**Six-axis industrial robot arm, floor-standing**

**Who it is for**
- Small and mid-sized factories that load machines, stack goods or lay glue with one arm.
- We sell through regional integrators, who install the arm and look after it. They have hand tools and a workshop crane.
- 200 arms a year. This is a mid-priced product: cost matters, but a stopped line costs the customer more.

**What it must do**
- Carry 10 kg, with the load's centre up to 100 mm in front of the tool face and 80 mm off its axis.
- Reach 2000 mm from the swivel axis to the wrist centre (catalogue figure, rounded to 10 mm).
- Speeds: swivel, shoulder and elbow 148°/s; wrist roll and bend 222°/s; tool 360°/s.
- Swivel through at least 280°.
- Return to a taught point within ±0.1 mm.
- Work 10 cycles a minute, two shifts, for five years.
- Hold its pose when power fails, and know its position when power returns.

**Limits**
- Mass up to 230 kg.
- Base within 420 mm wide and 550 mm long, sockets included.
- Oil mist, dust and splashes: IP54.
- ISO 10218-1 for safety.

**What it connects to**
- Tools: ISO 9409-1-31.5-4-M5.
- Floor: four M16 anchors on a 312 mm square, as on our integrators' pedestals.
- Our separate control cabinet: 220 V, 4.2 kW.
- Compressed air at 6 bar, available on the arm for a gripper.

**Service**
- Parts that wear quickly, and any that are spent when an axis overruns, can be renewed on site, without parting the main joints.

**Making it**
- We have a general machine shop with grinding and gear cutting, sheet-metal work, welding, painting and assembly. Regular suppliers cover castings, forgings, mouldings, printed plastics, rubber, electronics and drives.

The designer's answer:

**What the load asks of each axis**

I start with the arm stretched out level, because that pose sizes the shoulder. My mass estimates are 35 kg for the upper arm, 15 for the elbow, 10 for the forearm and 3 for the wrist. With their centres at 0.35, 0.84, 1.51 and 1.89 m from the shoulder, and the load at 2.08 m, the sum is 66 kg m, or 650 N m. The same sum about the elbow gives 230 N m. At the wrist bend the load's lever is √(235² + 80²) = 248 mm, so 24 N m, and about 26 with the wrist's own weight.

| Axis | Needed at rest | Rated | Motor speed |
|---|---|---|---|
| J1 swivel | none on a level floor | 475 N m | 2890 rpm |
| J2 shoulder | 650 | 784 | 2980 |
| J3 elbow | 230 | 320 | 2980 |
| J4 roll | 26 | 70 | 4800 |
| J5 bend | 26 | 31 | 3700 |
| J6 tool | 7.8 | 10 | 4800 |

J1 has only inertia to move, about 120 kg m² stretched out. It reaches 148°/s in 2.58 × 120 / 475 = 0.65 s at rated torque.

**One arm, on one side**

The reach is 155 mm of shoulder offset, an 810 mm upper arm, and 1034 mm from elbow to wrist centre (1022 along, 160 up). A spring balancer would relieve J2, but J2 already holds the worst pose with 17 % in hand, so I leave it out. A parallel link would let the elbow's motor sit at the shoulder. The elbow drive weighs 7.6 kg, which costs J2 only 60 N m. That is cheaper than a rod, its bearings and the elbow travel they take away.

The upper arm stands on one side of the joints rather than in a fork. Each reducer then goes in from the open side, and the cables run inside the arm. The price is that elbow, forearm, wrist and load, 38 kg in all, hang about 0.1 m beside the shoulder's bearings, some 40 N m of tilt.

**Three big joints**

J2 and J3 use cycloidal reducers of 121:1, driven directly. A 2.4 kW motor gives 7.6 N m, so 924 N m at J2 before losses. J3's 1 kW gives 385. Each reducer's angular contact pair is also the joint's bearing.

J1 must let the harness through its middle, so an in-line motor is out. A 1.5 kW motor stands behind the axis and drives a hollow 36.75:1 reducer through 21 and 67 teeth. Together they give 117:1. A fixed steel sleeve with a 48 mm bore guards the cables.

The main axes need stops that hold the drive and give way in a crash. At J1 a 25 mm S235 pin stands in a socket and is struck 54.5 mm above it. Peak torque puts 1250 / 0.194 = 6.4 kN on it; its skin yields just before that, at 6.3 kN, but it folds only at about 11 kN. J2 and J3 have aluminium slugs on a steel dog, seen and changed through a plugged 32 mm hole in the arm.

**A wrist with cables through it**

J4 has its 400 W motor beside the axis, with a 20 to 32 tooth belt to a hollow 80:1 strain wave unit. This leaves a 22 mm way for the J5 and J6 leads. Hanging the forearm on that unit would put all its bending on the unit's own bearing. Instead a separate crossed roller bearing carries it, good for 1250 N m against about 190 at rest. A steel diaphragm 1.2 mm thick passes only the torque.

For J5 I compare a motor at the elbow, with shafts and bevel gears, against one in the fork. The fork motor weighs 1.3 kg and costs J3 about 12 N m, so it stays in the fork, with a 1:1 belt and a 100:1 unit. J6's motor stands in the wrist body, in line with its 80:1 unit.

**Iron below, aluminium from the elbow on**

Two hundred a year suits sand casting for the big hollow pieces. Welding them would mean many plates and much straightening, and die-casting tools would not pay. I give the castings 1.1° of draft and 2 mm of stock on most machined faces.

The base is cast iron, with a drum wall of 10 to 11 mm. The turret and upper arm are ductile iron, since the arm's lugs take the stop blows: 1960 / 0.088 = 22 kN at J2's peak torque, and up to 46 kN in a runaway. Elbow and forearm are A356, because every kilogram there loads J2, and the forearm's loads J3 too. The forearm tube is 101 mm across with a 6 mm wall; J3's peak of 800 N m makes about 20 MPa in the plain tube at its root.

The wrist body is milled from 6061 and the J6 housing turned from it. Flat covers and gaskets are laser cut. The gears are hobbed, hardened and ground. Cable guides with hooks and curved channels are printed in PA12, which needs no tool.

**Thirteen lines and a moving arm**

Twelve motor and encoder cables and an air tube enter a rear box. The two sockets differ in size, so they can't be swapped. J1's turn is taken by twist: loops under the deck and under the hood give its own and J2's leads about 1 m for 165°. The other nine lines run in a 40 mm conduit through the upper arm, clamped at both openings. Air ends at a union on the elbow's rear cover.

At J5 nothing ordinary should flex. Two flat jumpers, 1.6 mm thick, wind onto a 42 mm spool, so they bend at 13 thicknesses. They are rated for 20 million bends at 10, and they plug in at both ends.

Every motor has a spring-applied brake and an absolute encoder. A lithium cell behind a lid in the connector plate keeps the turn counts.

**Putting it together**

The J1 reducer and centre gear go into the turret, and that group is screwed to the base from below. Next come the J1 motor, the J2 drive and the upper arm. Elbow and forearm are built on the bench and added. The harness is drawn through, and the covers, all but the wrist's lid, close last. The assembly stand is open below, for the base's screws and its cover. Two M12 threads behind the shoulder take eye bolts for lifting.

The J4 belt is changed through a window in the elbow, once the wrist leads are unplugged and drawn back. The J5 belt and the jumpers lie under the fork's two covers.

**Check against the brief**

- Payload: met at rest on every axis; in motion, to be tested. J5 is the tightest, at 26 of 31 N m.
- Reach: 1999 mm with J2 at its 88° limit; met as rounded.
- Speed: the ratios allow it. J4 to J6 run above their motors' nominal 3000 rpm, so I order motors that allow 4800. To be tested.
- Swivel: 330°, met.
- Repeatability: to be tested. The J1 gears have 0.16 mm of play at the teeth. That is 0.16 / 67 / 36.75 × 2000 = 0.13 mm at full reach, so points must be approached from one side.
- Duty: five years is 12 million cycles. The jumpers' rating covers one bend a cycle; with two it is spent after four years, and they must be renewed then. The cables that twist or bend at J1 to J4, and the reducers' life, are to be tested.
- Holding and remembering position: provided by brakes and cell; to be tested.
- Mass: about 200 kg by estimate, against 230; not shown until the pieces' masses are summed and the arm is weighed.
- Base: 372 by 497 mm, met.
- IP54: to be tested. The base has 7 mm gaps under its foot, and from there dust would rise through the cables' sleeve into the motor bay. So a 3 mm aluminium cover on a gasket closes the base's cable room from below, and the deck's four drains lead out through the drum's wall, not down into that room. An open drain would let dust into the bay too, so it holds an M12 plug with a filter, rated IP54, which is renewed under the hood.
- ISO 10218-1: to be assessed. J4, J5 and J6 have no mechanical stops, only limits in the control. An overrun of J4 or J5 would tear leads, so these limits must be safety-rated, or stops added. The stops of J1, J2 and J3 are fixed, but the standard wants a way to narrow each one's travel: adjustable stops or such limits.
- Anchors and air: met, with 18 mm holes on a 312 mm square, and a 6 mm tube from the base to the elbow's union.
- Tool face: met. The rim is 54 mm across, too wide for tools that centre on the outside, so a 40 mm step, 5 mm high, is turned at the face for them. This leaves 0.5 mm of wall outside the pockets of the flange's screw heads, which the screws don't load.
- Cabinet: the voltage fits, but the motors' ratings add up to 5.6 kW against 4.2. The axes can't all give full power together; to be tested on real cycles. If these need more, the control must lower the accelerations.
- Service: met for belts, jumpers and stops. For the harness it isn't shown: the tie under the deck must come free through the connector opening, or the arm be lifted to open the base's cover. At peak torque J2's slugs see 145 MPa over their full section, about where 3003-H14 yields, and 197 at their chamfered ends. J3's see 127 and 189, so both would upset at their ends under the drive alone. They must be thicker or of a stronger alloy, with the lugs checked for the harder blow, and then need a crushing test.
- Cost: not costed.

design.py (build123d, millimetres) builds the pieces and their assembly, and ends with product, the parts list, where each made piece names the folder of its shop programs. Its other words: bodies: what moves as one, the first standing still; joins: how the copies of a body hold; joints: a tree, each at 0 in the pose drawn; couples: gears, screws, belts and cables; cables: drawn only; order: each copy with the way it comes from, and how far; show: about six seconds of the product at work; stands: false if it is held, hung or bolted down; mounted: what a wall, door or bench holds; yearly: how many are made in a year; spec: the ratings, loads, sizes and flows of such a product; drives: what moves each axis; tools: tool points with their payload. Part 1 of 6:

FILE: design.py
"""Six-axis handling robot: 10 kg payload, 2000 mm reach."""

from functools import cache
from math import acos, asin, atan2, cos, degrees, pi, radians, sin, sqrt, tan
from typing import NamedTuple

from build123d import *


# ---------------------------------------------------------------- axes
SHOULDER_X, SHOULDER_Z = 155, 440
ARM_LENGTH, ELBOW_RISE, FOREARM_LENGTH, WRIST_LENGTH = 810, 160, 1022, 135
SHOULDER = Vector(SHOULDER_X, 0, SHOULDER_Z)  # origin of the upper arm
ELBOW = SHOULDER + (0, 0, ARM_LENGTH)  # origin of the elbow housing
WRIST = ELBOW + (FOREARM_LENGTH, 0, ELBOW_RISE)  # origin of the forearm and the wrist
RANGE = {"J1": (-165, 165), "J2": (-60, 88), "J3": (-88, 88), "J4": (-175, 175), "J5": (-215, 30), "J6": (-360, 360)}

UP, DOWN, FORE, AFT, FAR, NEAR = (Vector(v) for v in ((0, 0, 1), (0, 0, -1), (1, 0, 0), (-1, 0, 0), (0, 1, 0), (0, -1, 0)))
DRAFT = 1.1  # the walls of the sand castings lean by it
SLOPE = tan(radians(DRAFT))
STOCK = 2  # on cast faces that are machined
BLEND, SMALL_BLEND = 7, 3  # radii where two bodies of a casting meet, and at the foot of a wall or a boss
LEAD_IN = 0.5
RING_LEAD = (1, 30)  # width and angle of the lead-in that an O-ring passes
SLIP = 0.04  # comes off a spigot's diameter
TIGHT = 0.02  # interference of a pressed bearing ring or pin
FLOAT = 0.5  # end play of a bearing's sliding outer ring
KEY_PLAY = 0.3  # over a key's back
RUN = 0.05  # between the fixed and the turning parts of a bought unit
PITCH = {2: 0.4, 2.5: 0.45, 3: 0.5, 4: 0.7, 5: 0.8, 6: 1, 8: 1.25, 10: 1.5, 12: 1.75}
CORE = {2: 1.6, 2.5: 2.05, 3: 2.5, 4: 3.3, 5: 4.2, 6: 5, 8: 6.8, 10: 8.5, 12: 10.2}
CLEAR = {2: 2.4, 2.5: 2.9, 3: 3.4, 4: 4.5, 5: 5.5, 6: 6.6, 8: 9, 10: 11, 12: 13.5}
COUNTERSINK = {CLEAR[3]: 6.9, CLEAR[4]: 9.2, CLEAR[5]: 11.4}  # for ISO 10642, by the clearance hole
HEAD = {2: 3.8, 2.5: 4.5, 3: 5.5, 4: 7, 5: 8.5, 6: 10, 8: 13, 10: 16, 12: 18}  # ISO 4762
HEX_KEY = {2: 1.5, 2.5: 2, 3: 2.5, 4: 3, 5: 4, 6: 5, 8: 6, 10: 8, 12: 10}
CORD, GROOVE_DEPTH, GROOVE_WIDTH = 2, 1.6, 2.5  # O-rings
PLUG_THREAD, PLUG_PITCH, PLUG_LENGTH, PLUG_HEAD, PLUG_RING = 14, 1.5, 12, 19, (18, 1.5)  # DIN 908 plugs of the grease inlets, on DIN 7603 rings
PORT_D = 20  # seat of the O-ring round an inlet
OUTLET_THREAD, OUTLET_PITCH, OUTLET_LENGTH, OUTLET_SINK = 10, 1, 8, 1  # DIN 906 plugs of the grease outlets
WASHERS = {4: (4.3, 9, 0.8), 6: (6.4, 12, 1.6)}  # ISO 7089
LOCK_WASHER = (5.3, 10, 0.6)  # DIN 6798


class Holes(NamedTuple):
    """Like holes. at: their mouths; way: the drill's direction; kind: drill, flat, ream, tap or tap through."""
    at: list
    way: Vector
    d: float
    depth: float
    kind: str = "drill"
    pitch: float = 0

    @property
    def lead(self):
        return self.pitch or PITCH[self.d]

    @property
    def core(self):
        return self.d - self.pitch if self.pitch else CORE[self.d]


class Seat(NamedTuple):
    """A machined bore with a lead-in at its mouth; angle: of the lead-in to the axis."""
    at: Vector
    way: Vector
    d: float
    depth: float
    lead: float = LEAD_IN
    angle: float = 45


class Motor(NamedTuple):
    """An AC servo motor with a square flange; lengths along its shaft."""
    frame: float
    pilot: float
    pilot_length: float
    circle: float
    screw: float
    flange: float
    shaft: float
    shaft_length: float
    key: float
    stator: float
    brake: float
    encoder: float
    plug: float
    sealed: bool = False
    flying_leads: bool = False


class Cycloid(NamedTuple):
    """A cycloidal reducer and the stop dog on its flange. Heights from the case's mounting face toward the output."""
    flange_d: float
    flange: float
    body_d: float
    spigot: float
    circle: float
    screw: float
    output_d: float
    length: float
    small_r: float
    small_angles: tuple
    big: float
    big_r: float
    first_cluster: float
    grease: tuple
    dog: float
    dog_screws: tuple
    dog_r: float
    dog_dowel: tuple
    slug: tuple  # diameter, length, and the radius that it lies on


def ring(r, count, first=0, centre=(0, 0)):
    return fan(r, [first + 360 * k / count for k in range(count)], centre)


def fan(r, angles, centre=(0, 0)):
    return [(centre[0] + r * cos(radians(a)), centre[1] + r * sin(radians(a))) for a in angles]


def grid(xs, ys):
    return [(x, y) for x in xs for y in ys]


def on_x(x, points):
    return [Vector(x, y, z) for y, z in points]


def on_y(y, points):
    return [Vector(x, y, z) for x, z in points]


def on_z(z, points):
    return [Vector(x, y, z) for x, y in points]


# ---------------------------------------------------------------- bought drives
MOTOR_1 = Motor(110, 95, 5, 130, 8, 12, 19, 45, 6, 114, 37, 30, 16, True)
MOTOR_2 = Motor(130, 110, 6, 145, 8, 14, 22, 55, 6, 140, 40, 35, 18, True)
MOTOR_3 = Motor(80, 70, 3, 90, 6, 10, 19, 35, 6, 110, 36, 26, 14, True)
MOTOR_4 = Motor(60, 50, 3, 70, 5, 7, 14, 30, 5, 80, 32, 23, 10)
MOTOR_5 = Motor(60, 50, 3, 70, 5, 7, 14, 30, 5, 58, 30, 20, 5, flying_leads=True)
MOTOR_6 = Motor(40, 30, 2.5, 46, 4, 5, 8, 25, 3, 62, 22, 16, 4, True, True)
CYCLOID_2 = Cycloid(189, 20, 160, 8, 174, 8, 144, 60, 60, (-22, -7.5, 7.5, 22), 12, 42, 30, (43, -27), 24, (4, 5, 6), 96, (8, 28), (14, 32, 88))
CYCLOID_3 = Cycloid(144, 16, 116, 7, 128, 6, 114, 50, 48.5, (-26, -13, 13, 26), 10, 36, 90, (0, -33), 20, (5, 6, 7), 73.5, (6, 24), (11, 20, 66.5))
RATIO = {"J1": 36.75, "J2": 121, "J3": 121, "J4": 80, "J5": 100, "J6": 80}
INPUT_WEB, INPUT_PLAY = 13, 0.5  # of the J2 and J3 input gears: under the head of the draw screw, and in the carrier


def clusters(unit):
    """The big and the small screws of a carrier's three clusters."""
    middles = [unit.first_cluster + 120 * k for k in range(3)]
    return fan(unit.big_r, middles), fan(unit.small_r, [m + a for m in middles for a in unit.small_angles])


def case_holes(unit):
    return ring(unit.circle / 2, 12)


def flange_holes(motor, centre=(0, 0)):
    return ring(motor.circle / 2, 4, 45, centre)


# ---------------------------------------------------------------- J1
J1_SEAT, J1_FACE = 102, 172  # heights of the carrier's foot and of the case's mounting face
J1_CARRIER_D, J1_CASE_D, J1_FLANGE_D, J1_FLANGE, J1_SPIGOT = 176, 199, 250, 25, 10
J1_CARRIER_SCREWS, J1_CASE_SCREWS = ring(66, 9, 20), ring(116.5, 14, 180 / 14)
MODULE, PINION_TEETH, GEAR_TEETH, BACKLASH = 2, 21, 67, 0.08
J1_MOTOR_X, J1_MOTOR_Z = -MODULE * (PINION_TEETH + GEAR_TEETH) / 2, 245
GEAR_Z, GEAR_WIDTH, GEAR_BORE, GEAR_PILOT, GEAR_RECESS, GEAR_SHOULDER, PINION_WIDTH = 201, 18, 60, 76, 4.5, 3, 22
GEAR_SCREWS = ring(50, 6)
GEAR_BEARING = (70, 90, 10)  # 6814
GEAR_BEARING_Z = GEAR_Z + GEAR_WIDTH + GEAR_SHOULDER
SLEEVE_D, SLEEVE_BORE, SLEEVE_FLANGE_D, SLEEVE_FLANGE, SLEEVE_LENGTH = 56, 48, 80, 6, 170
SLEEVE_SCREWS, SLEEVE_RING_Z = ring(34.5, 4, 45), 10
BUSH_D, BUSH_BORE, BUSH, BUSH_COLLAR, BUSH_FLARE, BUSH_TIGHT = 50, 45, 10, (55, 3), 2.5, 0.1  # the cables bear on a bush in each end of the sleeve
SEAL_D, SEAL_WIDTH, SEAL_Z = 72, 8, GEAR_BEARING_Z + GEAR_BEARING[2] + FLOAT + 2  # DIN 3760 lip seal
WASHER_D, WASHER = 28, 3
# Fresh grease fills the gear chamber, goes down through the carrier to the cycloid stage, round it, and out under it through the deck to the drain.
DRAIN_ANGLE, DRAIN_R, DRAIN_Z, DRAIN_PORT, DRAIN_WAY, DRAIN_BOSS, DRAIN_PLUG = 80, 74, 92, 8, 10.5, 22, 10  # the drain has a DIN 906 plug
DRAIN_AT, DRAIN_OUT = fan(DRAIN_R, [DRAIN_ANGLE]), Vector(fan(1, [DRAIN_ANGLE])[0])

# ---------------------------------------------------------------- base
FOOT, FOOT_CORNER, FOOT_UNDER, FOOT_TOP, FOOT_PAD, ANCHOR = 372, 22, 7, 25, 80, 156
BASE_COVER_D, BASE_COVER_Z, BASE_COVER_SCREWS = 360, FOOT_UNDER + STOCK, ring(175, 12, 15)  # closes the cable room from below; its screws' heads clear the floor
DRUM_R, DRUM_TOP, DRUM_WALL, BASE_PARTING = 180, 179, 11, 15
BOX_REAR, BOX_FRONT, BOX_HALF, BOX_NECK, BOX_TOP, BOX_WALL = -276, -210, 150, 115, 165, 9
DECK_UNDER, DECK_BOSS_R, DECK_RIM = 82, 84, 4
PANEL_Z, PANEL_SIZE, PANEL, PANEL_OPENING = 90, (284, 136), 5, (248, 100)  # connector plate
PANEL_SCREWS = grid((-133, -45, 45, 133), (-59, 59))
SOCKETS = [((-48, -28), 130), ((74, -28), 83)]  # place and screws' spacing of a size 24B housing for the power and a size 10B for the encoders
SOCKET_ROW, SOCKET_FLANGE, SOCKET_BACK, SOCKET_HEIGHT = 32, 5, 18, 29
AIR_AT, AIR_THREAD, AIR_HOLE, AIR_NUT = (45, 25), 10, 10.5, (16, 5)
EARTH_AT, EARTH_BOSS, LUG, LUG_END = (95, 25), Vector(-190, -40, 110), 1, (17, 3)  # the plate's and the base's earth lugs
TRUNK_Z, TIE_AT, TIE_LOOP, TIE_STRAP, TIE_CORNER = 46, (-104, 28), (-21.5, 13.5, 16), (7.6, 1.8), 10  # the harness's tie under the deck
TIE_Z = TRUNK_Z + TIE_LOOP[2] + TIE_STRAP[1]
BOARD_AT, BOARD_SIZE, BOARD, BOARD_RISE, BOARD_SCREWS = (-50, 25), (100, 40), 1.6, 12, grid((-45, 45), (-15, 15))
HATCH_SIZE, HATCH_OPENING, HATCH_SCREWS = (126, 54), (104, 44), grid((-57, 57), (-18, 18))  # the battery lid, which carries the board
BOARD_PLUGS = [(-26 + 10 * k, -12.5) for k in range(6)]  # pin 1 of each encoder's plug
CELL_AT, CELL_HOLES = (-26, 7), (2.6, [(2.6, 6), (49.2, -6)])  # the cell holder's plus pin, and its fixing holes from there
# The J1 stop is a mild steel pin. It holds the drive's peak torque, bends in its slot to halt a runaway, and is then renewed
STOP_X, STOP_D, STOP_FOOT, STOP_GRIP, STOP_SLOT, STOP_HEAD = -200, 25, 87, 45, (27, 76), (26, 28)
STOP_BOSS, STOP_WALL, STOP_SCREW_Z, STOP_BUFFER_AT, BOOT = 56, 9.5, 100, (6, 186.5), 3
STOP_SHANK, STOP_SCREW_X = BOX_TOP + BOOT - STOP_FOOT, STOP_X - STOP_BOSS / 2 + 1
BUFFER_D, BUFFER, BUFFER_STUD = 12, 10, 5
MARK_D, MARK = 3, 3  # the two marks of an axis face each other across its seam at zero

DRAIN_MOUTH_R = DRUM_R - SLOPE * (DRAIN_Z - FOOT_TOP)
DRAIN_MOUTH = DRAIN_OUT * DRAIN_MOUTH_R + UP * DRAIN_Z
DECK_DRAIN_Z = J1_SEAT + 1.5  # the deck drains out through the drum's wall; the holes dip a little into its floor
DECK_DRAIN_R = DRUM_R - SLOPE * (DECK_DRAIN_Z - FOOT_TOP)

BASE_SEATS = {
    "carrier pilot": Seat(Vector(0, 0, J1_SEAT + DECK_RIM), DOWN, J1_CARRIER_D, DECK_RIM),
    "sleeve bore": Seat(Vector(0, 0, DECK_UNDER), UP, SLEEVE_D, J1_SEAT - DECK_UNDER, *RING_LEAD)}
BASE_HOLES = {
    **{f"deck drain {a}": Holes([Vector(fan(DECK_DRAIN_R, [a])[0]) + UP * DECK_DRAIN_Z], -Vector(fan(1, [a])[0]), 8, 22) for a in (45, 135, 225, 315)},
    "cover screws": Holes(on_z(BASE_COVER_Z, BASE_COVER_SCREWS), UP, 4, 8.5, "tap"),
    "anchor seats": Holes(on_z(FOOT_TOP, grid((-ANCHOR, ANCHOR), (-ANCHOR, ANCHOR))), DOWN, 32, 2, "flat"),
    "anchors": Holes(on_z(FOOT_TOP, grid((-ANCHOR, ANCHOR), (-ANCHOR, ANCHOR))), DOWN, 18, FOOT_TOP),  # for M16
    "floor dowels": Holes(on_z(0, [(ANCHOR + 12, y) for y in (34 - ANCHOR, ANCHOR - 34)]), UP, 10, 14, "ream"),
    "carrier screws": Holes(on_z(DECK_UNDER, J1_CARRIER_SCREWS), UP, CLEAR[12], J1_SEAT - DECK_UNDER),
    "sleeve screws": Holes(on_z(DECK_UNDER, SLEEVE_SCREWS), UP, 4, 11, "tap"),
    "port ring": Holes(on_z(J1_SEAT, DRAIN_AT), DOWN, PORT_D, GROOVE_DEPTH, "flat"),
    "grease port": Holes(on_z(J1_SEAT - GROOVE_DEPTH, DRAIN_AT), DOWN, DRAIN_PORT, J1_SEAT - GROOVE_DEPTH - DRAIN_Z + 2),
    "grease drain": Holes([DRAIN_MOUTH], -DRAIN_OUT, PLUG_THREAD, DRAIN_PLUG + 3, "tap", PLUG_PITCH),
    "drain way": Holes([DRAIN_MOUTH], -DRAIN_OUT, DRAIN_WAY, DRAIN_MOUTH_R - DRAIN_R + DRAIN_PORT),
    "stop socket": Holes([Vector(STOP_X, 0, STOP_FOOT + STOP_GRIP)], DOWN, STOP_D, STOP_GRIP + 1, "ream"),
    "stop screw seat": Holes([Vector(STOP_SCREW_X - 1, 0, STOP_SCREW_Z)], FORE, 16, 1, "flat"),
    "stop screw": Holes([Vector(STOP_SCREW_X, 0, STOP_SCREW_Z)], FORE, CLEAR[8], STOP_BOSS / 2 - STOP_D / 2 + 1),
    "zero mark": Holes([Vector(0, DRUM_R - SLOPE * (DRUM_TOP - 6 - FOOT_TOP), DRUM_TOP - 6)], NEAR, MARK_D, MARK),
    "tie screw": Holes(on_z(TIE_Z, [TIE_AT]), UP, 5, 11, "tap"),
    "earth screw": Holes([EARTH_BOSS], FORE, 5, 11, "tap"),
    "plate screws": Holes(on_x(BOX_REAR, [(y, PANEL_Z + z) for y, z in PANEL_SCREWS]), FORE, 5, 12, "tap")}

# ---------------------------------------------------------------- turret
RIM_Z, RIM_R, RIM, SKIRT_R, SKIRT_TOP, SKIRT_ROUND = 180, 185, 13, 177, 245, 15
LUG_X, LUG_HALF = 201, 15
BARREL_R, BARREL_BORE, J2_FACE, CAP_FACE = 106.5, 95, -90, 124
NECK_X, NECK_SWEEP, TURRET_WALL = 113, 98, 10
BAY_R, BAY_TOP, BAY_FRONT, BAY_FLOOR, BAY_CORNER = 172, 318, 40, 241, 25
BAY_SILL, BAY_DRAIN = 14, (-125, 80)
BREATHER_THREAD, BREATHER_PITCH, BREATHER_LENGTH, BREATHER_HEAD = 12, 1.5, 7, (17, 3)  # the filter plug in the bay's drain; its head is sunk flush with the floor
EYES, EYE_Z, EYE_PAD = grid([92], (-42, 16)), 539, ((74, 124), (-60, 34))  # for two DIN 580 M12 eye bolts, behind the barrel's crest
BRANCH_TIE, BRANCH_LOOP = Vector(-22, 56, 272), (-10, 10, 7.5)  # the tie of the J1 and J2 leads in the bay
TOWER_Y, TOWER_X, TOWER_TOP, GLAND_Z = -138, (-55, 67), 363, 293
GLAND_PAD, GLAND_PAD_R, TOWER_BLEND = 3, 51, 15  # the gland's pad stands out of the tower's face
J2_MOTOR_Y, J2_WALL_Y = -54, -64
TURRET_PLUG = Vector(0, -181, 211)
J1_OUTLET, J2_OUTLET, J3_OUTLET = Vector(0, SKIRT_R, TURRET_PLUG.Z), (135, 105.5, -77), (195, 81, -85.5)  # on the barrels: angle, radius, y
SHOULDER_XZ = (SHOULDER_X, SHOULDER_Z)
CAP_REAR, CAP_BOTTOM, CAP_DEPTH, CAP_EDGE_DEPTH, CAP_FLAT, COVER_WALL, COVER_FOOT = 47, 282, 63, 50, 42, 4, 6
SCREW_GROOVE, CAP_GROOVES = 6.5, (0, -72, 112, 180, 180)  # radius of the screws' grooves, and the way that each opens
CAP_SCREWS = fan(97, CAP_GROOVES[:4], SHOULDER_XZ) + [(CAP_REAR + 9, CAP_BOTTOM + 16)]
HOOD_PROFILE, HOOD_GAP = [(BAY_R, 390, 40), (85, 475, 150), (0, 480)], 2
HOOD_SCREWS, HOOD_GROOVES, HOOD_FRONT = [(-138, -73), (-85, 110), (-58, -76), (6, 110)], (180, 90, -90, 90), BAY_FRONT - HOOD_GAP - 0.5
ZERO_PAD, ZERO_PLATE, ZERO_HOLES = (17, 34), (12, 25, 1), (-6.5, 6.5)
J2_PAD_R, J3_PAD_R = 108, 84.5
GLAND_RING_D, GLAND_RING, GLAND_NECK, GLAND_FLANGE, GLAND_BORE = 98, 7, 70, (76, 3), 44
GLAND_SCREWS, GLAND_PLAY, GLAND_INSERT = ring(43, 4), 0.2, (-7, 10)
CONDUIT_D, GLAND_D, GLAND_LENGTH = 40, 51, 57


def zero_holes(x, y, z):
    return Holes(on_x(x, [(y, z + dz) for dz in ZERO_HOLES]), AFT, 2, 5, "tap")


def outlet(name, at, way, d, depth):
    """The plug's thread, and the way on from it to the reducer's grease."""
    return {name: Holes([at], way, OUTLET_THREAD, OUTLET_SINK + OUTLET_LENGTH + 1, "tap", OUTLET_PITCH), f"{name} way": Holes([at], way, d, depth)}


def barrel_outlet(name, centre, place, depth):
    angle, r, y = place
    out = on_y(0, fan(1, [angle]))[0]
    return outlet(name, centre + FAR * y + out * r, -out, 5, depth)


CAP_HOLES = Holes(on_y(CAP_FACE + COVER_FOOT, CAP_SCREWS), NEAR, CLEAR[5], COVER_FOOT)
HOOD_HOLES = Holes(on_z(BAY_TOP + COVER_FOOT, HOOD_SCREWS), DOWN, CLEAR[5], COVER_FOOT)
TURRET_SEATS = {
    "J1 case pilot": Seat(Vector(0, 0, J1_FACE), UP, J1_CASE_D, J1_SPIGOT + 2, *RING_LEAD),
    "gear bearing": Seat(Vector(0, 0, GEAR_BEARING_Z + 1), UP, GEAR_BEARING[1], GEAR_BEARING[2] - 1 + FLOAT),
    "bearing relief": Seat(Vector(0, 0, GEAR_BEARING_Z + GEAR_BEARING[2] + FLOAT), UP, 83, 2),
    "sleeve seal": Seat(Vector(0, 0, SEAL_Z), UP, SEAL_D, SEAL_WIDTH),
    "J1 motor pilot": Seat(Vector(J1_MOTOR_X, 0, J1_MOTOR_Z), DOWN, MOTOR_1.pilot, MOTOR_1.pilot_length + 1),
    "J2 case pilot": Seat(SHOULDER + FAR * J2_FACE, FAR, CYCLOID_2.body_d, CYCLOID_2.spigot + 1, *RING_LEAD),
    "J2 motor pilot": Seat(SHOULDER + FAR * J2_MOTOR_Y, NEAR, MOTOR_2.pilot, 19)}
TURRET_HOLES = {
    "fixture holes": Holes(on_z(SKIRT_TOP, [(-75, -126), (-60, 140), (55, 140)]), DOWN, 8, 16, "tap through"),
    # The robot hangs from both eyes with J2 at +5 and J3 at +80 degrees, where its weight is under them.
    "eye seats": Holes(on_z(EYE_Z + STOCK, EYES), DOWN, 32, STOCK, "flat"),
    "lifting eyes": Holes(on_z(EYE_Z, EYES), DOWN, 12, 22.5, "tap"),
    "drain seat": Holes(on_z(BAY_FLOOR - 1, [BAY_DRAIN]), DOWN, BREATHER_HEAD[0] + 3, BREATHER_HEAD[1], "flat"),
    "drain": Holes(on_z(BAY_FLOOR - 1 - BREATHER_HEAD[1], [BAY_DRAIN]), DOWN, BREATHER_THREAD, BREATHER_LENGTH + 1, "tap through", BREATHER_PITCH),
    "tie seat": Holes([BRANCH_TIE + UP * STOCK], DOWN, 18, STOCK, "flat"),
    "tie screw": Holes([BRANCH_TIE], DOWN, 5, 11, "tap"),
    "zero mark": Holes([Vector(0, RIM_R, RIM_Z + 6)], NEAR, MARK_D, MARK),
    "J1 case screws": Holes(on_z(J1_FACE, J1_CASE_SCREWS), UP, 10, 23, "tap"),
    "J1 motor screws": Holes(on_z(J1_MOTOR_Z, flange_holes(MOTOR_1, (J1_MOTOR_X, 0))), DOWN, 8, 16, "tap"),
    "hood screws": Holes(on_z(BAY_TOP, HOOD_SCREWS), DOWN, 5, 12, "tap"),
    "J2 case screws": Holes([SHOULDER + p for p in on_y(J2_FACE, case_holes(CYCLOID_2))], FAR, 8, J2_WALL_Y - J2_FACE, "tap through"),
    "J2 motor screws": Holes(on_y(J2_MOTOR_Y, flange_holes(MOTOR_2, SHOULDER_XZ)), NEAR, 8, 13, "tap"),
    "cap screws": Holes(on_y(CAP_FACE, CAP_SCREWS), NEAR, 5, 12, "tap"),
    "gland screws": Holes(on_y(TOWER_Y, [(x, GLAND_Z + z) for x, z in GLAND_SCREWS]), FAR, 3, 7, "tap"),
    "grease plug": Holes([TURRET_PLUG], FAR, PLUG_THREAD, 13, "tap", PLUG_PITCH),
    "grease way": Holes([TURRET_PLUG], FAR, 8, 58),
    **outlet("J1 outlet", J1_OUTLET, NEAR, 6, 56), **barrel_outlet("J2 outlet", SHOULDER, J2_OUTLET, 30),
    "zero plate": zero_holes(SHOULDER_X + J2_PAD_R, J2_FACE + ZERO_PLATE[0] / 2 + 0.5, SHOULDER_Z)}

# ---------------------------------------------------------------- upper arm, from the shoulder's axis
HUB_2, HUB_3, WAIST, ARM_PARTING, ARM_WALL = 106, 82.5, 63, -156, 8
ARM_OUTER = [(-167, -HUB_2 - 4), (-235, 375), (-164, ARM_LENGTH + HUB_3 + 4)]  # (y, z) through the outer bow
ARM_INNER = [(-70, -HUB_2 - 4), (-164.5, 425), (-95, ARM_LENGTH + HUB_3 + 4)]
J3_FACE, SEAM = -96, 1
FLOOR_2, FLOOR_3, FLOOR_R2, FLOOR_R3 = -164, -158, 91, 57  # under the screw clusters
CARRIER_2, CARRIER_3 = J2_FACE - CYCLOID_2.length, J3_FACE - CYCLOID_3.length
CUP_2, CUP_3, CUP_STEP = 98, 75.5, 4
CUP_STOCK, CUP_CUTTER, CUP_FOOT, CUP_LEDGE = 1, 12, 7, 0.3  # the cups' walls are milled between the lugs from CUP_FOOT up, and a ledge wider all round over them
OPENING_2, OPENING_3 = (94, 107, 42), (71, -84, 34)  # radius at the hub, place and radius of the tip
FLUTE_R, FLUTE_DEPTH, FLUTE_Z = 14, 7, 410
BOSS_D, BOSS_Y, BOSSES = 24, -240, grid((-25, 25), (216, 614))
RIM_ROUND = 3  # of the openings' edges
# Just inside each opening two flared shoes clamp the conduit and hold it off the iron. The lower pair is screwed from the arm's inner face
CLAMPS = {"upper": (Vector(0, -179, 670), FAR, UP), "lower": (Vector(0, -185, 171), NEAR, DOWN)}  # middle, the screws' way, the way to the opening
CLAMP_X, CLAMP_GRIP, CLAMP_BOSS, CLAMP_PINCH = 30, 9, 18, 0.6
SHOE_R, SHOE_BACK, SHOE_MOUTH, SHOE_FLARE, SHOE_EAR, SHOE_WEB, SHOE_NUT = 23, 10, 22, 2, 17, 7, (8, 4.7)  # nut: ISO 4032 M5
# The hard stops of J2 and J3 are met OVERRUN degrees past the range. A slug of soft aluminium at each end of the dog holds the drive's peak torque (22 and 12 kN).
# A runaway upsets it by a third: J2's takes 370 J at up to 46 kN, J3's 90 J at up to 23 kN. It is seen and renewed through a plugged hole in the hub's rear
DOG_CORNER, DOG_DOWELS, SLUG_ANGLE, LUG_ANGLE, OVERRUN = 1, (-21, -9, 9, 21), 51, 20, 3  # angles from the dog's middle; a slug is tangent at its own middle
DOG_PLAY = 0.1  # of each dowel in its reamed hole: any dog goes on any case, and a blow brings all four to bear
SLUG_STUD, SLUG_RELIEF, SLUG_EDGE = (5, 6.5), (3.8, 1.5), 1
ACCESS_D, ACCESS_PAD, ACCESS_RISE, ACCESS_PLUG = 32, 42, 2, (38, 2, 6, 0.6)  # plug: its rim, the rim's thickness, its length, its oversize


def lifted(points, z):
    return [(a, b + z) for a, b in points]


def clamp_feet(name, behind=0):
    """Where a conduit clamp stands on its two bosses."""
    middle, way, _ = CLAMPS[name]
    return [middle + FORE * x - way * (SHOE_EAR + behind) for x in (-CLAMP_X, CLAMP_X)]


def dog_angle(unit):
    return 30 * unit.dog_screws[1]


def dog_dowels(unit, middle):
    return fan(unit.circle / 2 + 0.5, [middle + a for a in DOG_DOWELS])


def slug_height(unit):
    """Over the flange: the slug passes over the heads of the case's screws."""
    return unit.dog - unit.slug[0] / 2


def dog_holes(unit):
    """With the dog's middle on +y."""
    holes = {"screws": Holes(on_z(unit.dog, fan(unit.circle / 2, (60, 90, 120))), DOWN, CLEAR[unit.screw], unit.dog),
             "dowels": Holes(on_z(unit.dog, dog_dowels(unit, 90)), DOWN, unit.dog_dowel[0] + DOG_PLAY, unit.dog, "ream")}
    _, length, r = unit.slug
    for name, side in (("first slug", -1), ("second slug", 1)):
        middle = 90 + side * SLUG_ANGLE
        way = Vector(fan(1, [middle - side * 90])[0])
        holes[name] = Holes([on_z(slug_height(unit), fan(r, [middle]))[0] + way * length / 2], way, SLUG_STUD[0], SLUG_STUD[1] + 1.5, "tap")
    return holes


def stop_angles(unit, swing):
    """Where the middles of the two slugs are as they meet the hub's lugs; swing: how far the dog turns either way, as seen from the arm."""
    return dog_angle(unit) + swing[0] - SLUG_ANGLE - OVERRUN, dog_angle(unit) + swing[1] + SLUG_ANGLE + OVERRUN


class Cup(NamedTuple):
    """The room for a reducer in a hub of the arm; floor: the middle of the carrier's seat."""
    unit: Cycloid
    hub: float
    r: float
    floor: Vector
    stops: tuple

    @property
    def lug_top(self):
        return self.unit.length - self.unit.flange - self.unit.screw - 2

    @property
    def access(self):
        return self.floor + FAR * (self.unit.length - self.unit.flange - slug_height(self.unit)) + AFT * (self.hub + ACCESS_RISE)


CUPS = [Cup(CYCLOID_2, HUB_2, CUP_2, Vector(0, CARRIER_2, 0), stop_angles(CYCLOID_2, RANGE["J2"])),
        Cup(CYCLOID_3, HUB_3, CUP_3, Vector(0, CARRIER_3, ARM_LENGTH), stop_angles(CYCLOID_3, (-RANGE["J3"][1], -RANGE["J3"][0])))]
ARM_SEATS = {
    "J2 carrier pilot": Seat(Vector(0, CARRIER_2 + CUP_STEP, 0), NEAR, CYCLOID_2.output_d, CUP_STEP),
    "J3 carrier pilot": Seat(Vector(0, CARRIER_3 + CUP_STEP, ARM_LENGTH), NEAR, CYCLOID_3.output_d, CUP_STEP)}
GREASE_2, GREASE_3 = CYCLOID_2.grease, lifted([CYCLOID_3.grease], ARM_LENGTH)[0]
ARM_HOLES = {
    "J2 big screws": Holes(on_y(FLOOR_2, clusters(CYCLOID_2)[0]), FAR, CLEAR[12], CARRIER_2 - FLOOR_2),
    "J2 small screws": Holes(on_y(FLOOR_2, clusters(CYCLOID_2)[1]), FAR, CLEAR[8], CARRIER_2 - FLOOR_2),
    "J3 big screws": Holes(on_y(FLOOR_3, lifted(clusters(CYCLOID_3)[0], ARM_LENGTH)), FAR, CLEAR[10], CARRIER_3 - FLOOR_3),
    "J3 small screws": Holes(on_y(FLOOR_3, lifted(clusters(CYCLOID_3)[1], ARM_LENGTH)), FAR, CLEAR[6], CARRIER_3 - FLOOR_3),
    "grease plugs": Holes(on_y(FLOOR_2, [GREASE_2]) + on_y(FLOOR_3, [GREASE_3]), FAR, PLUG_THREAD, 14, "tap through", PLUG_PITCH),
    "port rings": Holes(on_y(CARRIER_2, [GREASE_2]) + on_y(CARRIER_3, [GREASE_3]), NEAR, PORT_D, GROOVE_DEPTH, "flat"),
    "access holes": Holes([cup.access for cup in CUPS], FORE, ACCESS_D, 14),
    "bosses": Holes(on_y(BOSS_Y, BOSSES), FAR, 6, 10, "tap"),
    **{f"{name} clamp heads": Holes(clamp_feet(name, CLAMP_GRIP + 20), way, 10, 20, "flat") for name, (_, way, _) in CLAMPS.items()},
    **{f"{name} clamp screws": Holes(clamp_feet(name, CLAMP_GRIP), way, CLEAR[5], CLAMP_GRIP) for name, (_, way, _) in CLAMPS.items()},
    "J2 zero plate": zero_holes(J2_PAD_R, J2_FACE - SEAM - ZERO_PLATE[0] / 2 - 0.5, 0),
    "J3 zero plate": zero_holes(J3_PAD_R, J3_FACE - SEAM - ZERO_PLATE[0] / 2 - 0.5, ARM_LENGTH)}

# ---------------------------------------------------------------- elbow, from the elbow's axis
ELBOW_R, ELBOW_BORE, ELBOW_END, ELBOW_CAP, ELBOW_WALL = 82.5, 73.5, 127, 14, 7
HEAD_REAR, HEAD_FRONT, HEAD_HALF, HEAD_BEVEL, HEAD_TAPER = -78, 145, 69, 14, 0.53
NECK_ROWS = [(-18, 79, 37), (94, 124, 53)]  # height, front, half width
NECK_REAR, NECK_BEVEL = -74, 17
HEAD_PADS, HEAD_PAD, HEAD_PAD_TOP = (-39, 61), (20, 68), 239
ELBOW_GLAND_X, ELBOW_GLAND_Y, ELBOW_BOSS_D = 14, -90, 100
ELBOW_CAP_SCREWS = ring(72, 4, 45)
ELBOW_CAP_HOLES = Holes(on_y(ELBOW_END + ELBOW_CAP, ELBOW_CAP_SCREWS), NEAR, CLEAR[4], ELBOW_CAP)
J3_MOTOR_Y, J3_WALL_Y = -64, -77
BACK_OUTLINE = [(43, 56), (43, 92), (54, 95), (66, 107), (66, 213), (53, 226)]  # half of the rear cover, (y, z)
BACK_OPENING = [(33, 68), (33, 101), (56, 101), (56, 216)]
BACK_SCREWS = grid((-61, 61), (125, 195)) + grid((-30, 30), (221,)) + grid((-25, 25), (61.5,))
BACK_AIR, BACK = (0, 190), 3
WINDOW_AT, WINDOW, WINDOW_PAD, WINDOW_Y = (60, ELBOW_RISE), (76, 68), (100, 96), HEAD_HALF + 1  # in the far side, to fit and tension the J4 belt
WINDOW_SCREWS = grid((-44, 44), (-40, 40))

# ---------------------------------------------------------------- J4 and the belts
# Heights along J4 count from the elbow's front. A crossed roller bearing carries the forearm; the reducer behind it gives only torque, through a diaphragm.
J4_BEARING, J4_SINK, J4_HEAD = (55, 120, 15), 3, 5.4  # RU85, good for 1250 N m of tilt; its recess, and the depth of its counterbores
J4_OUTER_SCREWS, J4_INNER_SCREWS, J4_LAND = ring(52.5, 8, 7.5), ring(32.5, 8, 22.5), J4_BEARING[2] - J4_SINK
J4_RING_D, J4_RING, J4_SKIRT_BORE, J4_LAND_D, J4_GAP = 136, 22, 125, 76, 0.5
J4_WALL, J4_BORE, J4_CASE_D, J4_CASE, J4_OUTPUT_D, J4_OUTPUT_Z = 27, 93, 110, 25, 90, -12  # a hollow size 25 unit
J4_CASE_SCREWS, J4_OUTPUT_SCREWS, J4_HUB_SCREWS, J4_SLEEVE_SCREWS = ring(51, 12), ring(38.5, 8), ring(21, 6), ring(23, 3, 90)
COUPLING_D, COUPLING_RIM, COUPLING_RECESS, DIAPHRAGM, COUPLING_NECK, COUPLING_BORE, COUPLING_TOP = 91, 4, 68, 1.2, 35, 30, J4_LAND + 3
J4_PILOT_D, J4_PILOT, COUPLING_SKIRT, HUB_PLAY, RECESS_CORNER = 85, 4, 3, 0.02, 1.2  # the coupling's skirt is pressed on the pilot of the reducer's output
NECK_WIDTH = -J4_SINK - J4_OUTPUT_Z - COUPLING_RIM  # of the groove over the diaphragm; its root is a full round
SHIM = 1  # ground to the gap that is measured over the hub, 0.6 to 1.4, within 0.01: the diaphragm lies flat
J4_RING_WEB = J4_RING - COUPLING_TOP - SHIM
J4_TUBE_D, J4_TUBE_BORE, J4_KEY, J4_SLEEVE = 36, 29, 4, (26, 22, 56, 3, 100)  # sleeve: outside, bore, flange, its thickness, length
BELT_PITCH, BELT_WIDTH, BELT_BACK, PITCH_LINE = 5, 9, 1.6, 0.57  # HTD 5M
TOOTH_DEPTH, TOOTH_ROOT, TOOTH_TIP, TOOTH_FLANK = 2.16, 1.56, 0.48, 7  # the 5M groove: depth, radii at its bottom and its tips, flare in degrees
SMALL_TEETH, LARGE_TEETH, PULLEY_FACE, PULLEY_FLANGE, PULLEY_HUB, HUB_WALL = 20, 32, 11, 2, 8, 6
J4_CENTRES, J5_CENTRES = 56.7, 110  # belts of 49 and 64 teeth
J4_MOTOR_X, J4_PLATE, J4_BELT_X = 58, 5, 77
J4_MOTOR_Z = ELBOW_RISE - J4_CENTRES
J4_PLATE_SCREWS = grid((-44, 44), [ELBOW_RISE - 48])
SLOT_TRAVEL = 4

ELBOW_SEATS = {
    "J3 case pilot": Seat(FAR * J3_FACE, FAR, CYCLOID_3.body_d, CYCLOID_3.spigot + 1, *RING_LEAD),
    "J3 motor pilot": Seat(FAR * J3_MOTOR_Y, NEAR, MOTOR_3.pilot, 18),
    "J4 bearing": Seat(Vector(HEAD_FRONT, 0, ELBOW_RISE), AFT, J4_BEARING[1], J4_SINK),
    "J4 bore": Seat(Vector(HEAD_FRONT - J4_SINK, 0, ELBOW_RISE), AFT, J4_BORE, J4_WALL - J4_SINK)}
ELBOW_HOLES = {
    "J3 case screws": Holes(on_y(J3_FACE, case_holes(CYCLOID_3)), FAR, 6, J3_WALL_Y - J3_FACE, "tap through"),
    "J3 motor screws": Holes(on_y(J3_MOTOR_Y, flange_holes(MOTOR_3)), NEAR, 6, 12, "tap"),
    **barrel_outlet("J3 outlet", Vector(), J3_OUTLET, 27),
    "cap screws": Holes(on_y(ELBOW_END, ELBOW_CAP_SCREWS), NEAR, 4, 12.5, "tap"),
    "gland screws": Holes(on_y(ELBOW_GLAND_Y, [(ELBOW_GLAND_X + x, ELBOW_RISE + z) for x, z in GLAND_SCREWS]), FAR, 3, 7, "tap"),
    "J4 bearing screws": Holes(on_x(HEAD_FRONT - J4_SINK, lifted(J4_OUTER_SCREWS, ELBOW_RISE)), AFT, 5, 12, "tap"),
    "J4 screw reliefs": Holes(on_x(HEAD_FRONT - J4_SINK, lifted(J4_CASE_SCREWS, ELBOW_RISE)), AFT, CLEAR[4], J4_WALL - J4_SINK - 12),
    "J4 case screws": Holes(on_x(HEAD_FRONT - J4_WALL, lifted(J4_CASE_SCREWS, ELBOW_RISE)), FORE, 4, 12, "tap through"),
    "window screws": Holes(on_y(WINDOW_Y, [(WINDOW_AT[0] + x, WINDOW_AT[1] + z) for x, z in WINDOW_SCREWS]), NEAR, 4, ELBOW_WALL + 1, "tap through"),
    "zero mark": Holes([Vector(HEAD_FRONT - 5, HEAD_HALF, ELBOW_RISE)], NEAR, MARK_D, MARK),
    "lug faces": Holes(on_x(J4_MOTOR_X + J4_PLATE - 3, J4_PLATE_SCREWS), FORE, 19, 3, "flat"),
    "plate screws": Holes(on_x(J4_MOTOR_X + J4_PLATE, J4_PLATE_SCREWS), FORE, 6, 14, "tap"),
    "cover screws": Holes(on_x(HEAD_REAR, BACK_SCREWS), FORE, 4, 8.5, "tap"),
    "pads": Holes(on_z(HEAD_PAD_TOP, grid(HEAD_PADS, (-22, 22))), DOWN, 6, 9, "tap"),
    "zero plate": zero_holes(J3_PAD_R, J3_FACE + ZERO_PLATE[0] / 2 + 0.5, 0)}

# ---------------------------------------------------------------- forearm, from the wrist centre
ROOT_X = HEAD_FRONT + J4_RING - FOREARM_LENGTH
ROOT_D, ROOT, ROOT_FILLET, TUBE_D, TUBE_WALL = 128, 9, 3, 101, 6
ROOT_R, DOWEL_ANGLE, DOWEL = 58.5, 15, (5, 10)
ROOT_SCREWS, ROOT_DOWELS = ring(ROOT_R, 12), ring(ROOT_R, 2, DOWEL_ANGLE)
# Both dowels are pressed into the root. In the black ring, a hole locates the first, and a slot that points at it, its width held within 0.02, clocks the second
DOWEL_HOLE, DOWEL_SLOT, DOWEL_ROOM = DOWEL[0] + 0.02, (DOWEL[0] + 2, DOWEL[0] + SLIP), DOWEL[1] / 2 + 0.5  # the hole, the slot's length and width, and their depth
CHEEK_R, CHEEK_NEAR, CHEEK_FAR, CHEEK_GAP, CHEEK_LIP, BRIDGE_R = 50, -89, 75, 38.5, 41, 47
BRIDGE_X, BRIDGE_CUTTER, FLANGE_ROOM = -64, 12, (72, 68, 10)  # the bridge is milled back for the wrist's lid; room for the J5 motor's flange to slide
SCALLOP_X, SCALLOP_R, SCALLOP_DEPTH, SCALLOP_ANGLE = -470, 24, 5.5, 33
OVAL_R, OVAL, GASKET, GASKET_SQUEEZED = 45.5, 2, 1, 0.8
OVAL_SCREWS = [(46, 0), (-J5_CENTRES - 46, 0)] + grid((-28, -J5_CENTRES + 28), (-42, 42))
NOSE_PAD = (46, 12, 52)  # place across the far cheek, radius, height
FORK_PAD = (-115, 56, 3)  # place, size, height
J5_FACE, J5_FAR_FLOOR, J5_FLOOR_D, J5_PLATE, J5_PLATE_SEAT, J5_BELT_Y = -52, 50, 81, 5, 36.5, -75
J5_FLANGE_D, J5_FLANGE, J5_PILOT, J5_OUTPUT_D, J5_OUTPUT_Y = 79, 8, 62, 38, -33  # size 17
J5_CASE_SCREWS, J5_OUTPUT_SCREWS, J5_PLATE_SCREWS = ring(35.5, 8, 22.5), ring(13.5, 6, 30), grid([-66], (-26, 26))
STUB_BEARING, STUB_BEARING_Y, STUB_PILOT, STUB_BORE, STUB_SCREWS = (50, 65, 7), 42, 32, 24, fan(20, (60, 120, 240, 300))  # 6810

STUB_PLAY = 0.2  # lets the stub settle in line with the reducer before its screws are drawn tight

# The flying leads of J5 end in plugs under the far cover, and those of J6 in plugs in the stub; none of them flexes.
# Two flat high-flex jumpers cross J5 between plugs. They stand on edge, one inside the other, and wind from a guide onto a spool, never tighter than 13 thicknesses.
# The holder and the spool are drawn as seen from the far side, with x forward, y down and z outward
FLYING_D, HARNESS_D, JUMPER, JUMPER_WIDTH, CLIP_PINCH, CLIP_LIP, BARB = 4.5, 5, 1.6, 10, 0.2, 0.4, 0.6
DECK_Y, DECK_TOP, CLIP_TOP = 57, 59.5, 73  # the floor that the plugs and the jumpers lie on, and the top of the walls on it
LINE_PLUG, LINE_PLUG_X, LINE_PLUG_HEIGHTS, BAY_PITCH, BAY_WALL = (25, 8), -108.5, (10, 13), 11, 2.8  # heights: power, encoder
BAYS = {name: BAY_PITCH * k - 6 for k, name in enumerate(("J5 power", "J5 encoder", "J6 power", "J6 encoder"))}
HOLDER_FEET, HOLDER_SEAT, HOLDER_CLIP, HOLDER_POST = [(-70, -30), (-66, 24)], J5_FAR_FLOOR + 1, (-60, -50), (36.5, 4)  # post: place, diameter
GUIDE_R, GUIDE_FRONT, GUIDE_REAR, GUIDE_WALL, DIVIDER_Y, DIVIDER_END = 34, 3, -73, 1.6, 24.5, -22  # inside: the front round, its middle, and the rear end
SPOOL_D, SPOOL_BORE, SPOOL_FLANGE_D, SPOOL_SCREWS, SPOOL_GRIP = 42, 26, 60, ring(17, 2, 90), 4
SPOOL_EXIT, SPOOL_OFFSET, SPOOL_FLOOR = 60, 12, 2  # the angle and the distance of the channel's centre; the floor that holds the plugs
SPOOL_BEND = SPOOL_D / 2 + JUMPER - SPOOL_OFFSET  # the channel, which holds the jumpers still, leaves the drum on its tangent
STUB_PLUG_X, STUB_PLUG_Y, PLUG_PLAY = (5.8, -4.4), 34, 0.2  # power, encoder; their inner ends

FOREARM_SEATS = {
    "J5 pilot": Seat(FAR * J5_FACE, FAR, J5_PILOT, -J5_FACE - CHEEK_GAP),
    "stub bearing": Seat(FAR * J5_FAR_FLOOR, NEAR, STUB_BEARING[1], J5_FAR_FLOOR - STUB_BEARING_Y + FLOAT),
    "bearing shoulder": Seat(FAR * (STUB_BEARING_Y - FLOAT), NEAR, J5_PILOT, STUB_BEARING_Y - CHEEK_GAP + 2)}
FOREARM_HOLES = {
    "root screws": Holes(on_x(ROOT_X, ROOT_SCREWS), FORE, CLEAR[6], ROOT),
    "root dowels": Holes(on_x(ROOT_X, ROOT_DOWELS), FORE, DOWEL[0] - TIGHT, DOWEL[1] / 2, "ream"),
    "J5 case screws": Holes(on_y(J5_FACE, J5_CASE_SCREWS), FAR, 4, 9.2, "tap"),
    "plate screws": Holes(on_y(J5_FACE, J5_PLATE_SCREWS), FAR, 4, 9.2, "tap"),
    "near cover": Holes(on_y(CHEEK_NEAR, OVAL_SCREWS), FAR, 3, 8.5, "tap"),
    "far cover": Holes(on_y(CHEEK_FAR, OVAL_SCREWS), NEAR, 3, 8.5, "tap"),
    "holder seats": Holes(on_y(J5_FAR_FLOOR + STOCK, [(x, -y) for x, y in HOLDER_FEET]), NEAR, 12, J5_FAR_FLOOR + STOCK - HOLDER_SEAT, "flat"),
    "holder screws": Holes(on_y(HOLDER_SEAT, [(x, -y) for x, y in HOLDER_FEET]), NEAR, 3, 8.8, "tap"),
    "zero mark": Holes([Vector(0, CHEEK_GAP + 4.5, CHEEK_R)], DOWN, MARK_D, MARK),  # faces the tick on the wrist's lid
    "gauge hole": Holes(on_x(NOSE_PAD[2], [(NOSE_PAD[0] + 3, 0)]), AFT, 3, 4)}

# ---------------------------------------------------------------- wrist, from the wrist centre
BODY, BODY_TOP, BODY_BOTTOM, BODY_CORNER, POCKET, POCKET_CORNER, LID = 73, 47, -86, 3, 50, 10.5, 2
HEAD_CORNER, HEAD_DEPTH = 8.5, 60  # the pocket's tighter corners, beside the heads of the J5 output screws
LID_SCREWS, LID_TICK = grid((-29, 29), (-29, 29)), 12
BULGE_R, BULGE, BULGE_BLEND = 39.5, 18, 12  # the round swelling low on both sides of the body
J6_PLATE, J6_PLATE_D, J6_PLATE_Z, J6_BARREL_D, J6_FACE, J6_MOTOR_Z = 68, 80, -95, 63, -117, -83
J6_GROOVES, J6_GROOVE, J6_SPIGOT = (-101, -106, -111), (0.8, 0.5), POCKET - 0.1
J6_PLATE_SCREWS = grid((-19, 19), (-29.5, 29.5)) + grid((-29.5, 29.5), (-19, 19))
J6_PILOT, J6_FLANGE_D, J6_FLANGE, J6_OUTPUT_D, J6_OUTPUT_Z, J6_CASE_SCREWS = 50, 62, 4.5, 42, -127, ring(28.25, 12, 15)
J6_RING_Z, J6_PORT_Z, J6_PORT_RING = -108, (J6_PLATE_Z + BODY_BOTTOM) / 2, (4.2, 8, 1)  # the case's O-ring; the grease inlet and its vent, shut on DIN 7603 rings
TOOL_D, TOOL, TOOL_NOTCH = 54, 10.5, (-60, 5)
TOOL_CIRCLE, TOOL_RECESS, TOOL_STEP, TOOL_PIN = 31.5, (20, 4), (40, 5), 5  # ISO 9409-1-31.5-4-M5
TOOL_SCREWS, TOOL_PIN_AT = fan(TOOL_CIRCLE / 2, (90, 180, 270)), [(TOOL_CIRCLE / 2, 0)]

BODY_SEATS = {
    "J5 output pilot": Seat(NEAR * BODY / 2, FAR, J5_OUTPUT_D, BODY / 2 + J5_OUTPUT_Y),
    "stub pilot": Seat(FAR * BODY / 2, NEAR, STUB_PILOT, (BODY - POCKET) / 2 + 1)}
BODY_HOLES = {
    "J5 output screws": Holes(on_y(J5_OUTPUT_Y, J5_OUTPUT_SCREWS), FAR, CLEAR[5], -J5_OUTPUT_Y - POCKET / 2),
    "driver holes": Holes(on_y(BODY / 2, J5_OUTPUT_SCREWS), NEAR, HEAD[5] + 0.5, (BODY - POCKET) / 2),  # the J5 output screws go straight in through them
    "stub screws": Holes(on_y(BODY / 2, STUB_SCREWS), NEAR, 4, (BODY - POCKET) / 2, "tap through"),
    "lid screws": Holes(on_z(BODY_TOP, LID_SCREWS), DOWN, 3, 8.5, "tap"),
    "J6 housing screws": Holes(on_z(BODY_BOTTOM, J6_PLATE_SCREWS), UP, 3, 8.5, "tap"),
    "gauge hole": Holes(on_x(BODY / 2, [(7, BODY_BOTTOM + 5)]), AFT, 3, 4)}
J6_HOLES = {
    "zero mark": Holes(on_z(J6_FACE + 2.5, fan(J6_BARREL_D / 2, TOOL_NOTCH[:1])), -Vector(fan(1, TOOL_NOTCH[:1])[0]), 2, 1.5),  # over the flange's notch
    "plate screws": Holes(on_z(J6_PLATE_Z, J6_PLATE_SCREWS), UP, CLEAR[3], BODY_BOTTOM - J6_PLATE_Z),
    "case screws": Holes(on_z(J6_FACE, J6_CASE_SCREWS), UP, 2.5, 6.5, "tap"),
    "motor screws": Holes(on_z(J6_MOTOR_Z, flange_holes(MOTOR_6)), DOWN, 4, 8.2, "tap")}
J6_PORTS = [Holes([UP * J6_PORT_Z - way * J6_PLATE / 2], way, 4, 7, "tap") for way in (FORE, NEAR)]
J6_WAYS = [Holes(port.at, port.way, port.core, (J6_PLATE - MOTOR_6.pilot) / 2 + 1) for port in J6_PORTS]
TOOL_HOLES = {
    "tool screws": Holes(on_z(-WRIST_LENGTH, ring(TOOL_CIRCLE / 2, 4, 45)), UP, 5, WRIST_LENGTH + J6_OUTPUT_Z, "tap through"),
    "pin": Holes(on_z(-WRIST_LENGTH, TOOL_PIN_AT), UP, TOOL_PIN, WRIST_LENGTH + J6_OUTPUT_Z + 1, "ream"),
    "heads": Holes(on_z(-WRIST_LENGTH, TOOL_SCREWS), UP, 7.5, 4.5, "flat"),
    "screws": Holes(on_z(4.5 - WRIST_LENGTH, TOOL_SCREWS), UP, CLEAR[4], WRIST_LENGTH + J6_OUTPUT_Z - 4.5)}
GEAR_HOLES = {
    "heads": Holes(on_z(GEAR_WIDTH, GEAR_SCREWS), DOWN, 11, 6.5, "flat"),
    "screws": Holes(on_z(GEAR_WIDTH - 6.5, GEAR_SCREWS), DOWN, CLEAR[6], GEAR_WIDTH - 6.5)}
STOP_HOLES = {
    "screw": Holes([Vector(-STOP_D / 2, 0, STOP_SCREW_Z - STOP_FOOT)], FORE, 8, STOP_D, "tap through"),
    **{name: Holes([Vector(STOP_BUFFER_AT[0], 0, STOP_BUFFER_AT[1] - STOP_FOOT) - way * STOP_HEAD[0] / 2], way, BUFFER_STUD, 9.5, "tap") for name, way in (("near buffer", FAR), ("far buffer", NEAR))}}
STUB_STEPS = (BODY / 2 - 5, BODY / 2, STUB_BEARING_Y + STUB_BEARING[2], STUB_BEARING_Y + STUB_BEARING[2] + 3)
STUB_FLANGE_D, PINION_HUB_D, SET_SCREW, SET_SCREW_Z = 54, 34, 4, -PULLEY_HUB / 2
PINION_LENGTH = MOTOR_1.shaft_length - MOTOR_1.pilot_length - 0.5
STUB_HOLES = {
    "screws": Holes(on_z(STUB_STEPS[3], STUB_SCREWS), DOWN, CLEAR[4], STUB_STEPS[3] - STUB_STEPS[1]),
    "spool screws": Holes(on_z(STUB_STEPS[3], SPOOL_SCREWS), DOWN, 3, 7.5, "tap")}
SLEEVE_HOLES = Holes(on_z(-SLEEVE_FLANGE, SLEEVE_SCREWS), UP, CLEAR[4], SLEEVE_FLANGE)
J4_SLEEVE_HOLES = {
    "screws": Holes(on_z(J4_SLEEVE[3], J4_SLEEVE_SCREWS), DOWN, CLEAR[3], J4_SLEEVE[3]),
    "round the hub screws": Holes(on_z(J4_SLEEVE[3], J4_HUB_SCREWS), DOWN, HEAD[6] + 1, J4_SLEEVE[3])}
J4_RING_HOLES = {
    "root screws": Holes(on_z(J4_RING, ROOT_SCREWS), DOWN, 6, J4_RING - J4_LAND - 1, "tap through"),
    "root dowel": Holes(on_z(J4_RING, ROOT_DOWELS[:1]), DOWN, DOWEL_HOLE, DOWEL_ROOM, "ream"),
    "bearing screws": Holes(on_z(J4_RING, J4_INNER_SCREWS), DOWN, CLEAR[5], J4_RING - J4_LAND),
    "hub screws": Holes(on_z(J4_RING, J4_HUB_SCREWS), DOWN, CLEAR[6], J4_RING_WEB),
    "sleeve screws": Holes(on_z(J4_RING, J4_SLEEVE_SCREWS), DOWN, 3, J4_RING_WEB, "tap through"),
    "zero mark": Holes([Vector(J4_RING_D / 2, 0, 5)], AFT, MARK_D, MARK)}
COUPLING_HOLES = {
    "hub screws": Holes(on_z(COUPLING_TOP, J4_HUB_SCREWS), DOWN, 6, 12, "tap"),
    "rim screws": Holes(on_z(J4_OUTPUT_Z + COUPLING_RIM, J4_OUTPUT_SCREWS), DOWN, CLEAR[4], COUPLING_RIM)}
GLAND_HOLES = Holes(on_z(GLAND_RING, GLAND_SCREWS), DOWN, CLEAR[3], GLAND_RING)
PANEL_HOLES = {
    "sockets": Holes(on_z(0, [(y + a, z + b) for (y, z), span in SOCKETS for a, b in grid((-span / 2, span / 2), (-SOCKET_ROW / 2, SOCKET_ROW / 2))]), UP, 4, PANEL, "tap through"),
    "earth": Holes(on_z(0, [EARTH_AT]), UP, 5, PANEL, "tap through"),
    "battery lid": Holes(on_z(0, [(BOARD_AT[0] + a, BOARD_AT[1] + b) for a, b in HATCH_SCREWS]), UP, 4, PANEL, "tap through")}
SPACER_HOLES = Holes(on_z(0, BOARD_SCREWS), UP, 4.2, PANEL, "ream")
MOTOR_PLATE_HOLES = Holes(on_z(0, flange_holes(MOTOR_4)), UP, MOTOR_4.screw, J4_PLATE, "tap through")


# ================================================================ sketches and features
def outline(*points):
    """A face through points: (x, y), (x, y, corner radius), or [(x, y) on an arc, (x, y) at its end]."""
    ends = [p[1] if isinstance(p, list) else p[:2] for p in points]
    with BuildSketch() as sketch:
        with BuildLine():
            for start, point, end in zip(ends[-1:] + ends, points, ends):
                ThreePointArc(start, point[0], end) if isinstance(point, list) else Line(start, end)
        make_face()
        for point in points:
            if len(point) == 3:
                fillet(sketch.vertices().sort_by_distance(point[:2])[0], point[2])
    face = sketch.face()
    return face if face.normal_at().Z > 0 else -face


def mirrored(half, radius=0):
    """An outline that is symmetric about its second axis."""
    return outline(*[(*p, radius) if radius else p for p in half + [(-a, b) for a, b in half[::-1] if a]])


def oblong(x0, x1, y0, y1, radius=0):
    return outline(*[(*p, radius) if radius else p for p in ((x0, y0), (x1, y0), (x1, y1), (x0, y1))])


def disc(r, centre=(0, 0)):
    return Face(Wire.make_circle(r)).translate(centre)


def pear(r0, r1, length):
    """Two circles, at the origin and up the second axis, with their tangents."""
    a = degrees(asin((r0 - r1) / length))
    (p, q), (s, t) = fan(r0, (a, 180 - a)), fan(r1, (a, 180 - a), (0, length))
    way = 1 if length > 0 else -1
    return outline(q, [(0, -way * r0), p], s, [(0, length + way * r1), t])


def sector(r0, r1, start, end, corner=0, back=(0, 0)):
    """A part of a ring, between two angles; back: how far its two ends stand back from the radii there, parallel to them."""
    ends = [(start + degrees(asin(back[0] / r)), end - degrees(asin(back[1] / r))) for r in (r0, r1)]
    inner, outer = (fan(r, (a, (a + b) / 2, b)) for r, (a, b) in zip((r0, r1), ends))
    face = outline(outer[0], outer[1:], inner[2], inner[1::-1])
    return face.fillet_2d(corner, face.vertices()) if corner else face


def oval(r):
    """The outline of the fork's cheeks, about the J5 motor and the J5 axis."""
    return outline((0, -r), [(r, 0), (0, r)], (-J5_CENTRES, r), [(-J5_CENTRES - r, 0), (-J5_CENTRES, -r)])


def prism(face, axis, start, end):
    """The face, drawn in (y, z), (x, z) or (x, y), from start to end along the axis x, y or z."""
    plane, way = {"x": (Plane.YZ, FORE), "y": (Plane.XZ, FAR), "z": (Plane.XY, UP)}[axis]
    return Solid.extrude((plane * face).translate(way * start), way * (end - start))


def drafted(face, axis, start, end, parting=0):
    """A prism along y or z that is widest at the mould's parting."""
    plane = Plane.XZ.offset(-parting) if axis == "y" else Plane.XY.offset(parting)
    above, below = (parting - start, end - parting) if axis == "y" else (end - parting, parting - start)
    halves = [Solid.extrude_taper(face, (0, 0, above), DRAFT)] if above else []
    halves += [Solid.extrude_taper(face, (0, 0, below), DRAFT).mirror(Plane.XY)] if below else []
    return plane * (halves[0].fuse(halves[1]) if above and below else halves[0])


def turned(profile, at=(0, 0, 0), way=UP):
    """A solid of revolution from points (radius, height along way)."""
    return Plane(at, z_dir=way) * Solid.revolve(Plane.XZ * outline(*profile), 360, Axis.Z)


def blend(corner, a, b, r=BLEND):
    """The hollow round in a corner; a and b: the directions of its two walls, in degrees. It runs a little into both."""
    half, middle = radians(abs(a - b) / 2), (a + b) / 2
    corner = fan(0.1, [middle + 180], corner)[0]
    start, end = fan(r / tan(half), (a, b), corner)
    return outline(fan(min(r, BLEND), [middle + 180], corner)[0], start, [fan(r / sin(half) - r, [middle], corner)[0], end])


def rods(d, places, way, length):
    return [Solid.make_cylinder(d / 2, length, Plane(p, z_dir=way)) for p in places]


def tube(d, bore, start, end):
    return turned([(bore / 2, start), (d / 2, start), (d / 2, end), (bore / 2, end)])


def bevelled(profile, *corners, size=LEAD_IN):
    """The profile with lead-in chamfers at the corners of those indices."""
    out = []
    for k, point in enumerate(profile):
        if k in corners:
            here = Vector(point)
            out += [tuple(here + (Vector(p[:2]) - here).normalized() * size)[:2] for p in (profile[k - 1], profile[(k + 1) % len(profile)])]
        else:
            out.append(point)
    return out


def cut(*solids):
    add(list(solids), mode=Mode.SUBTRACT)


def keep(solid):
    add(solid, mode=Mode.INTERSECT)
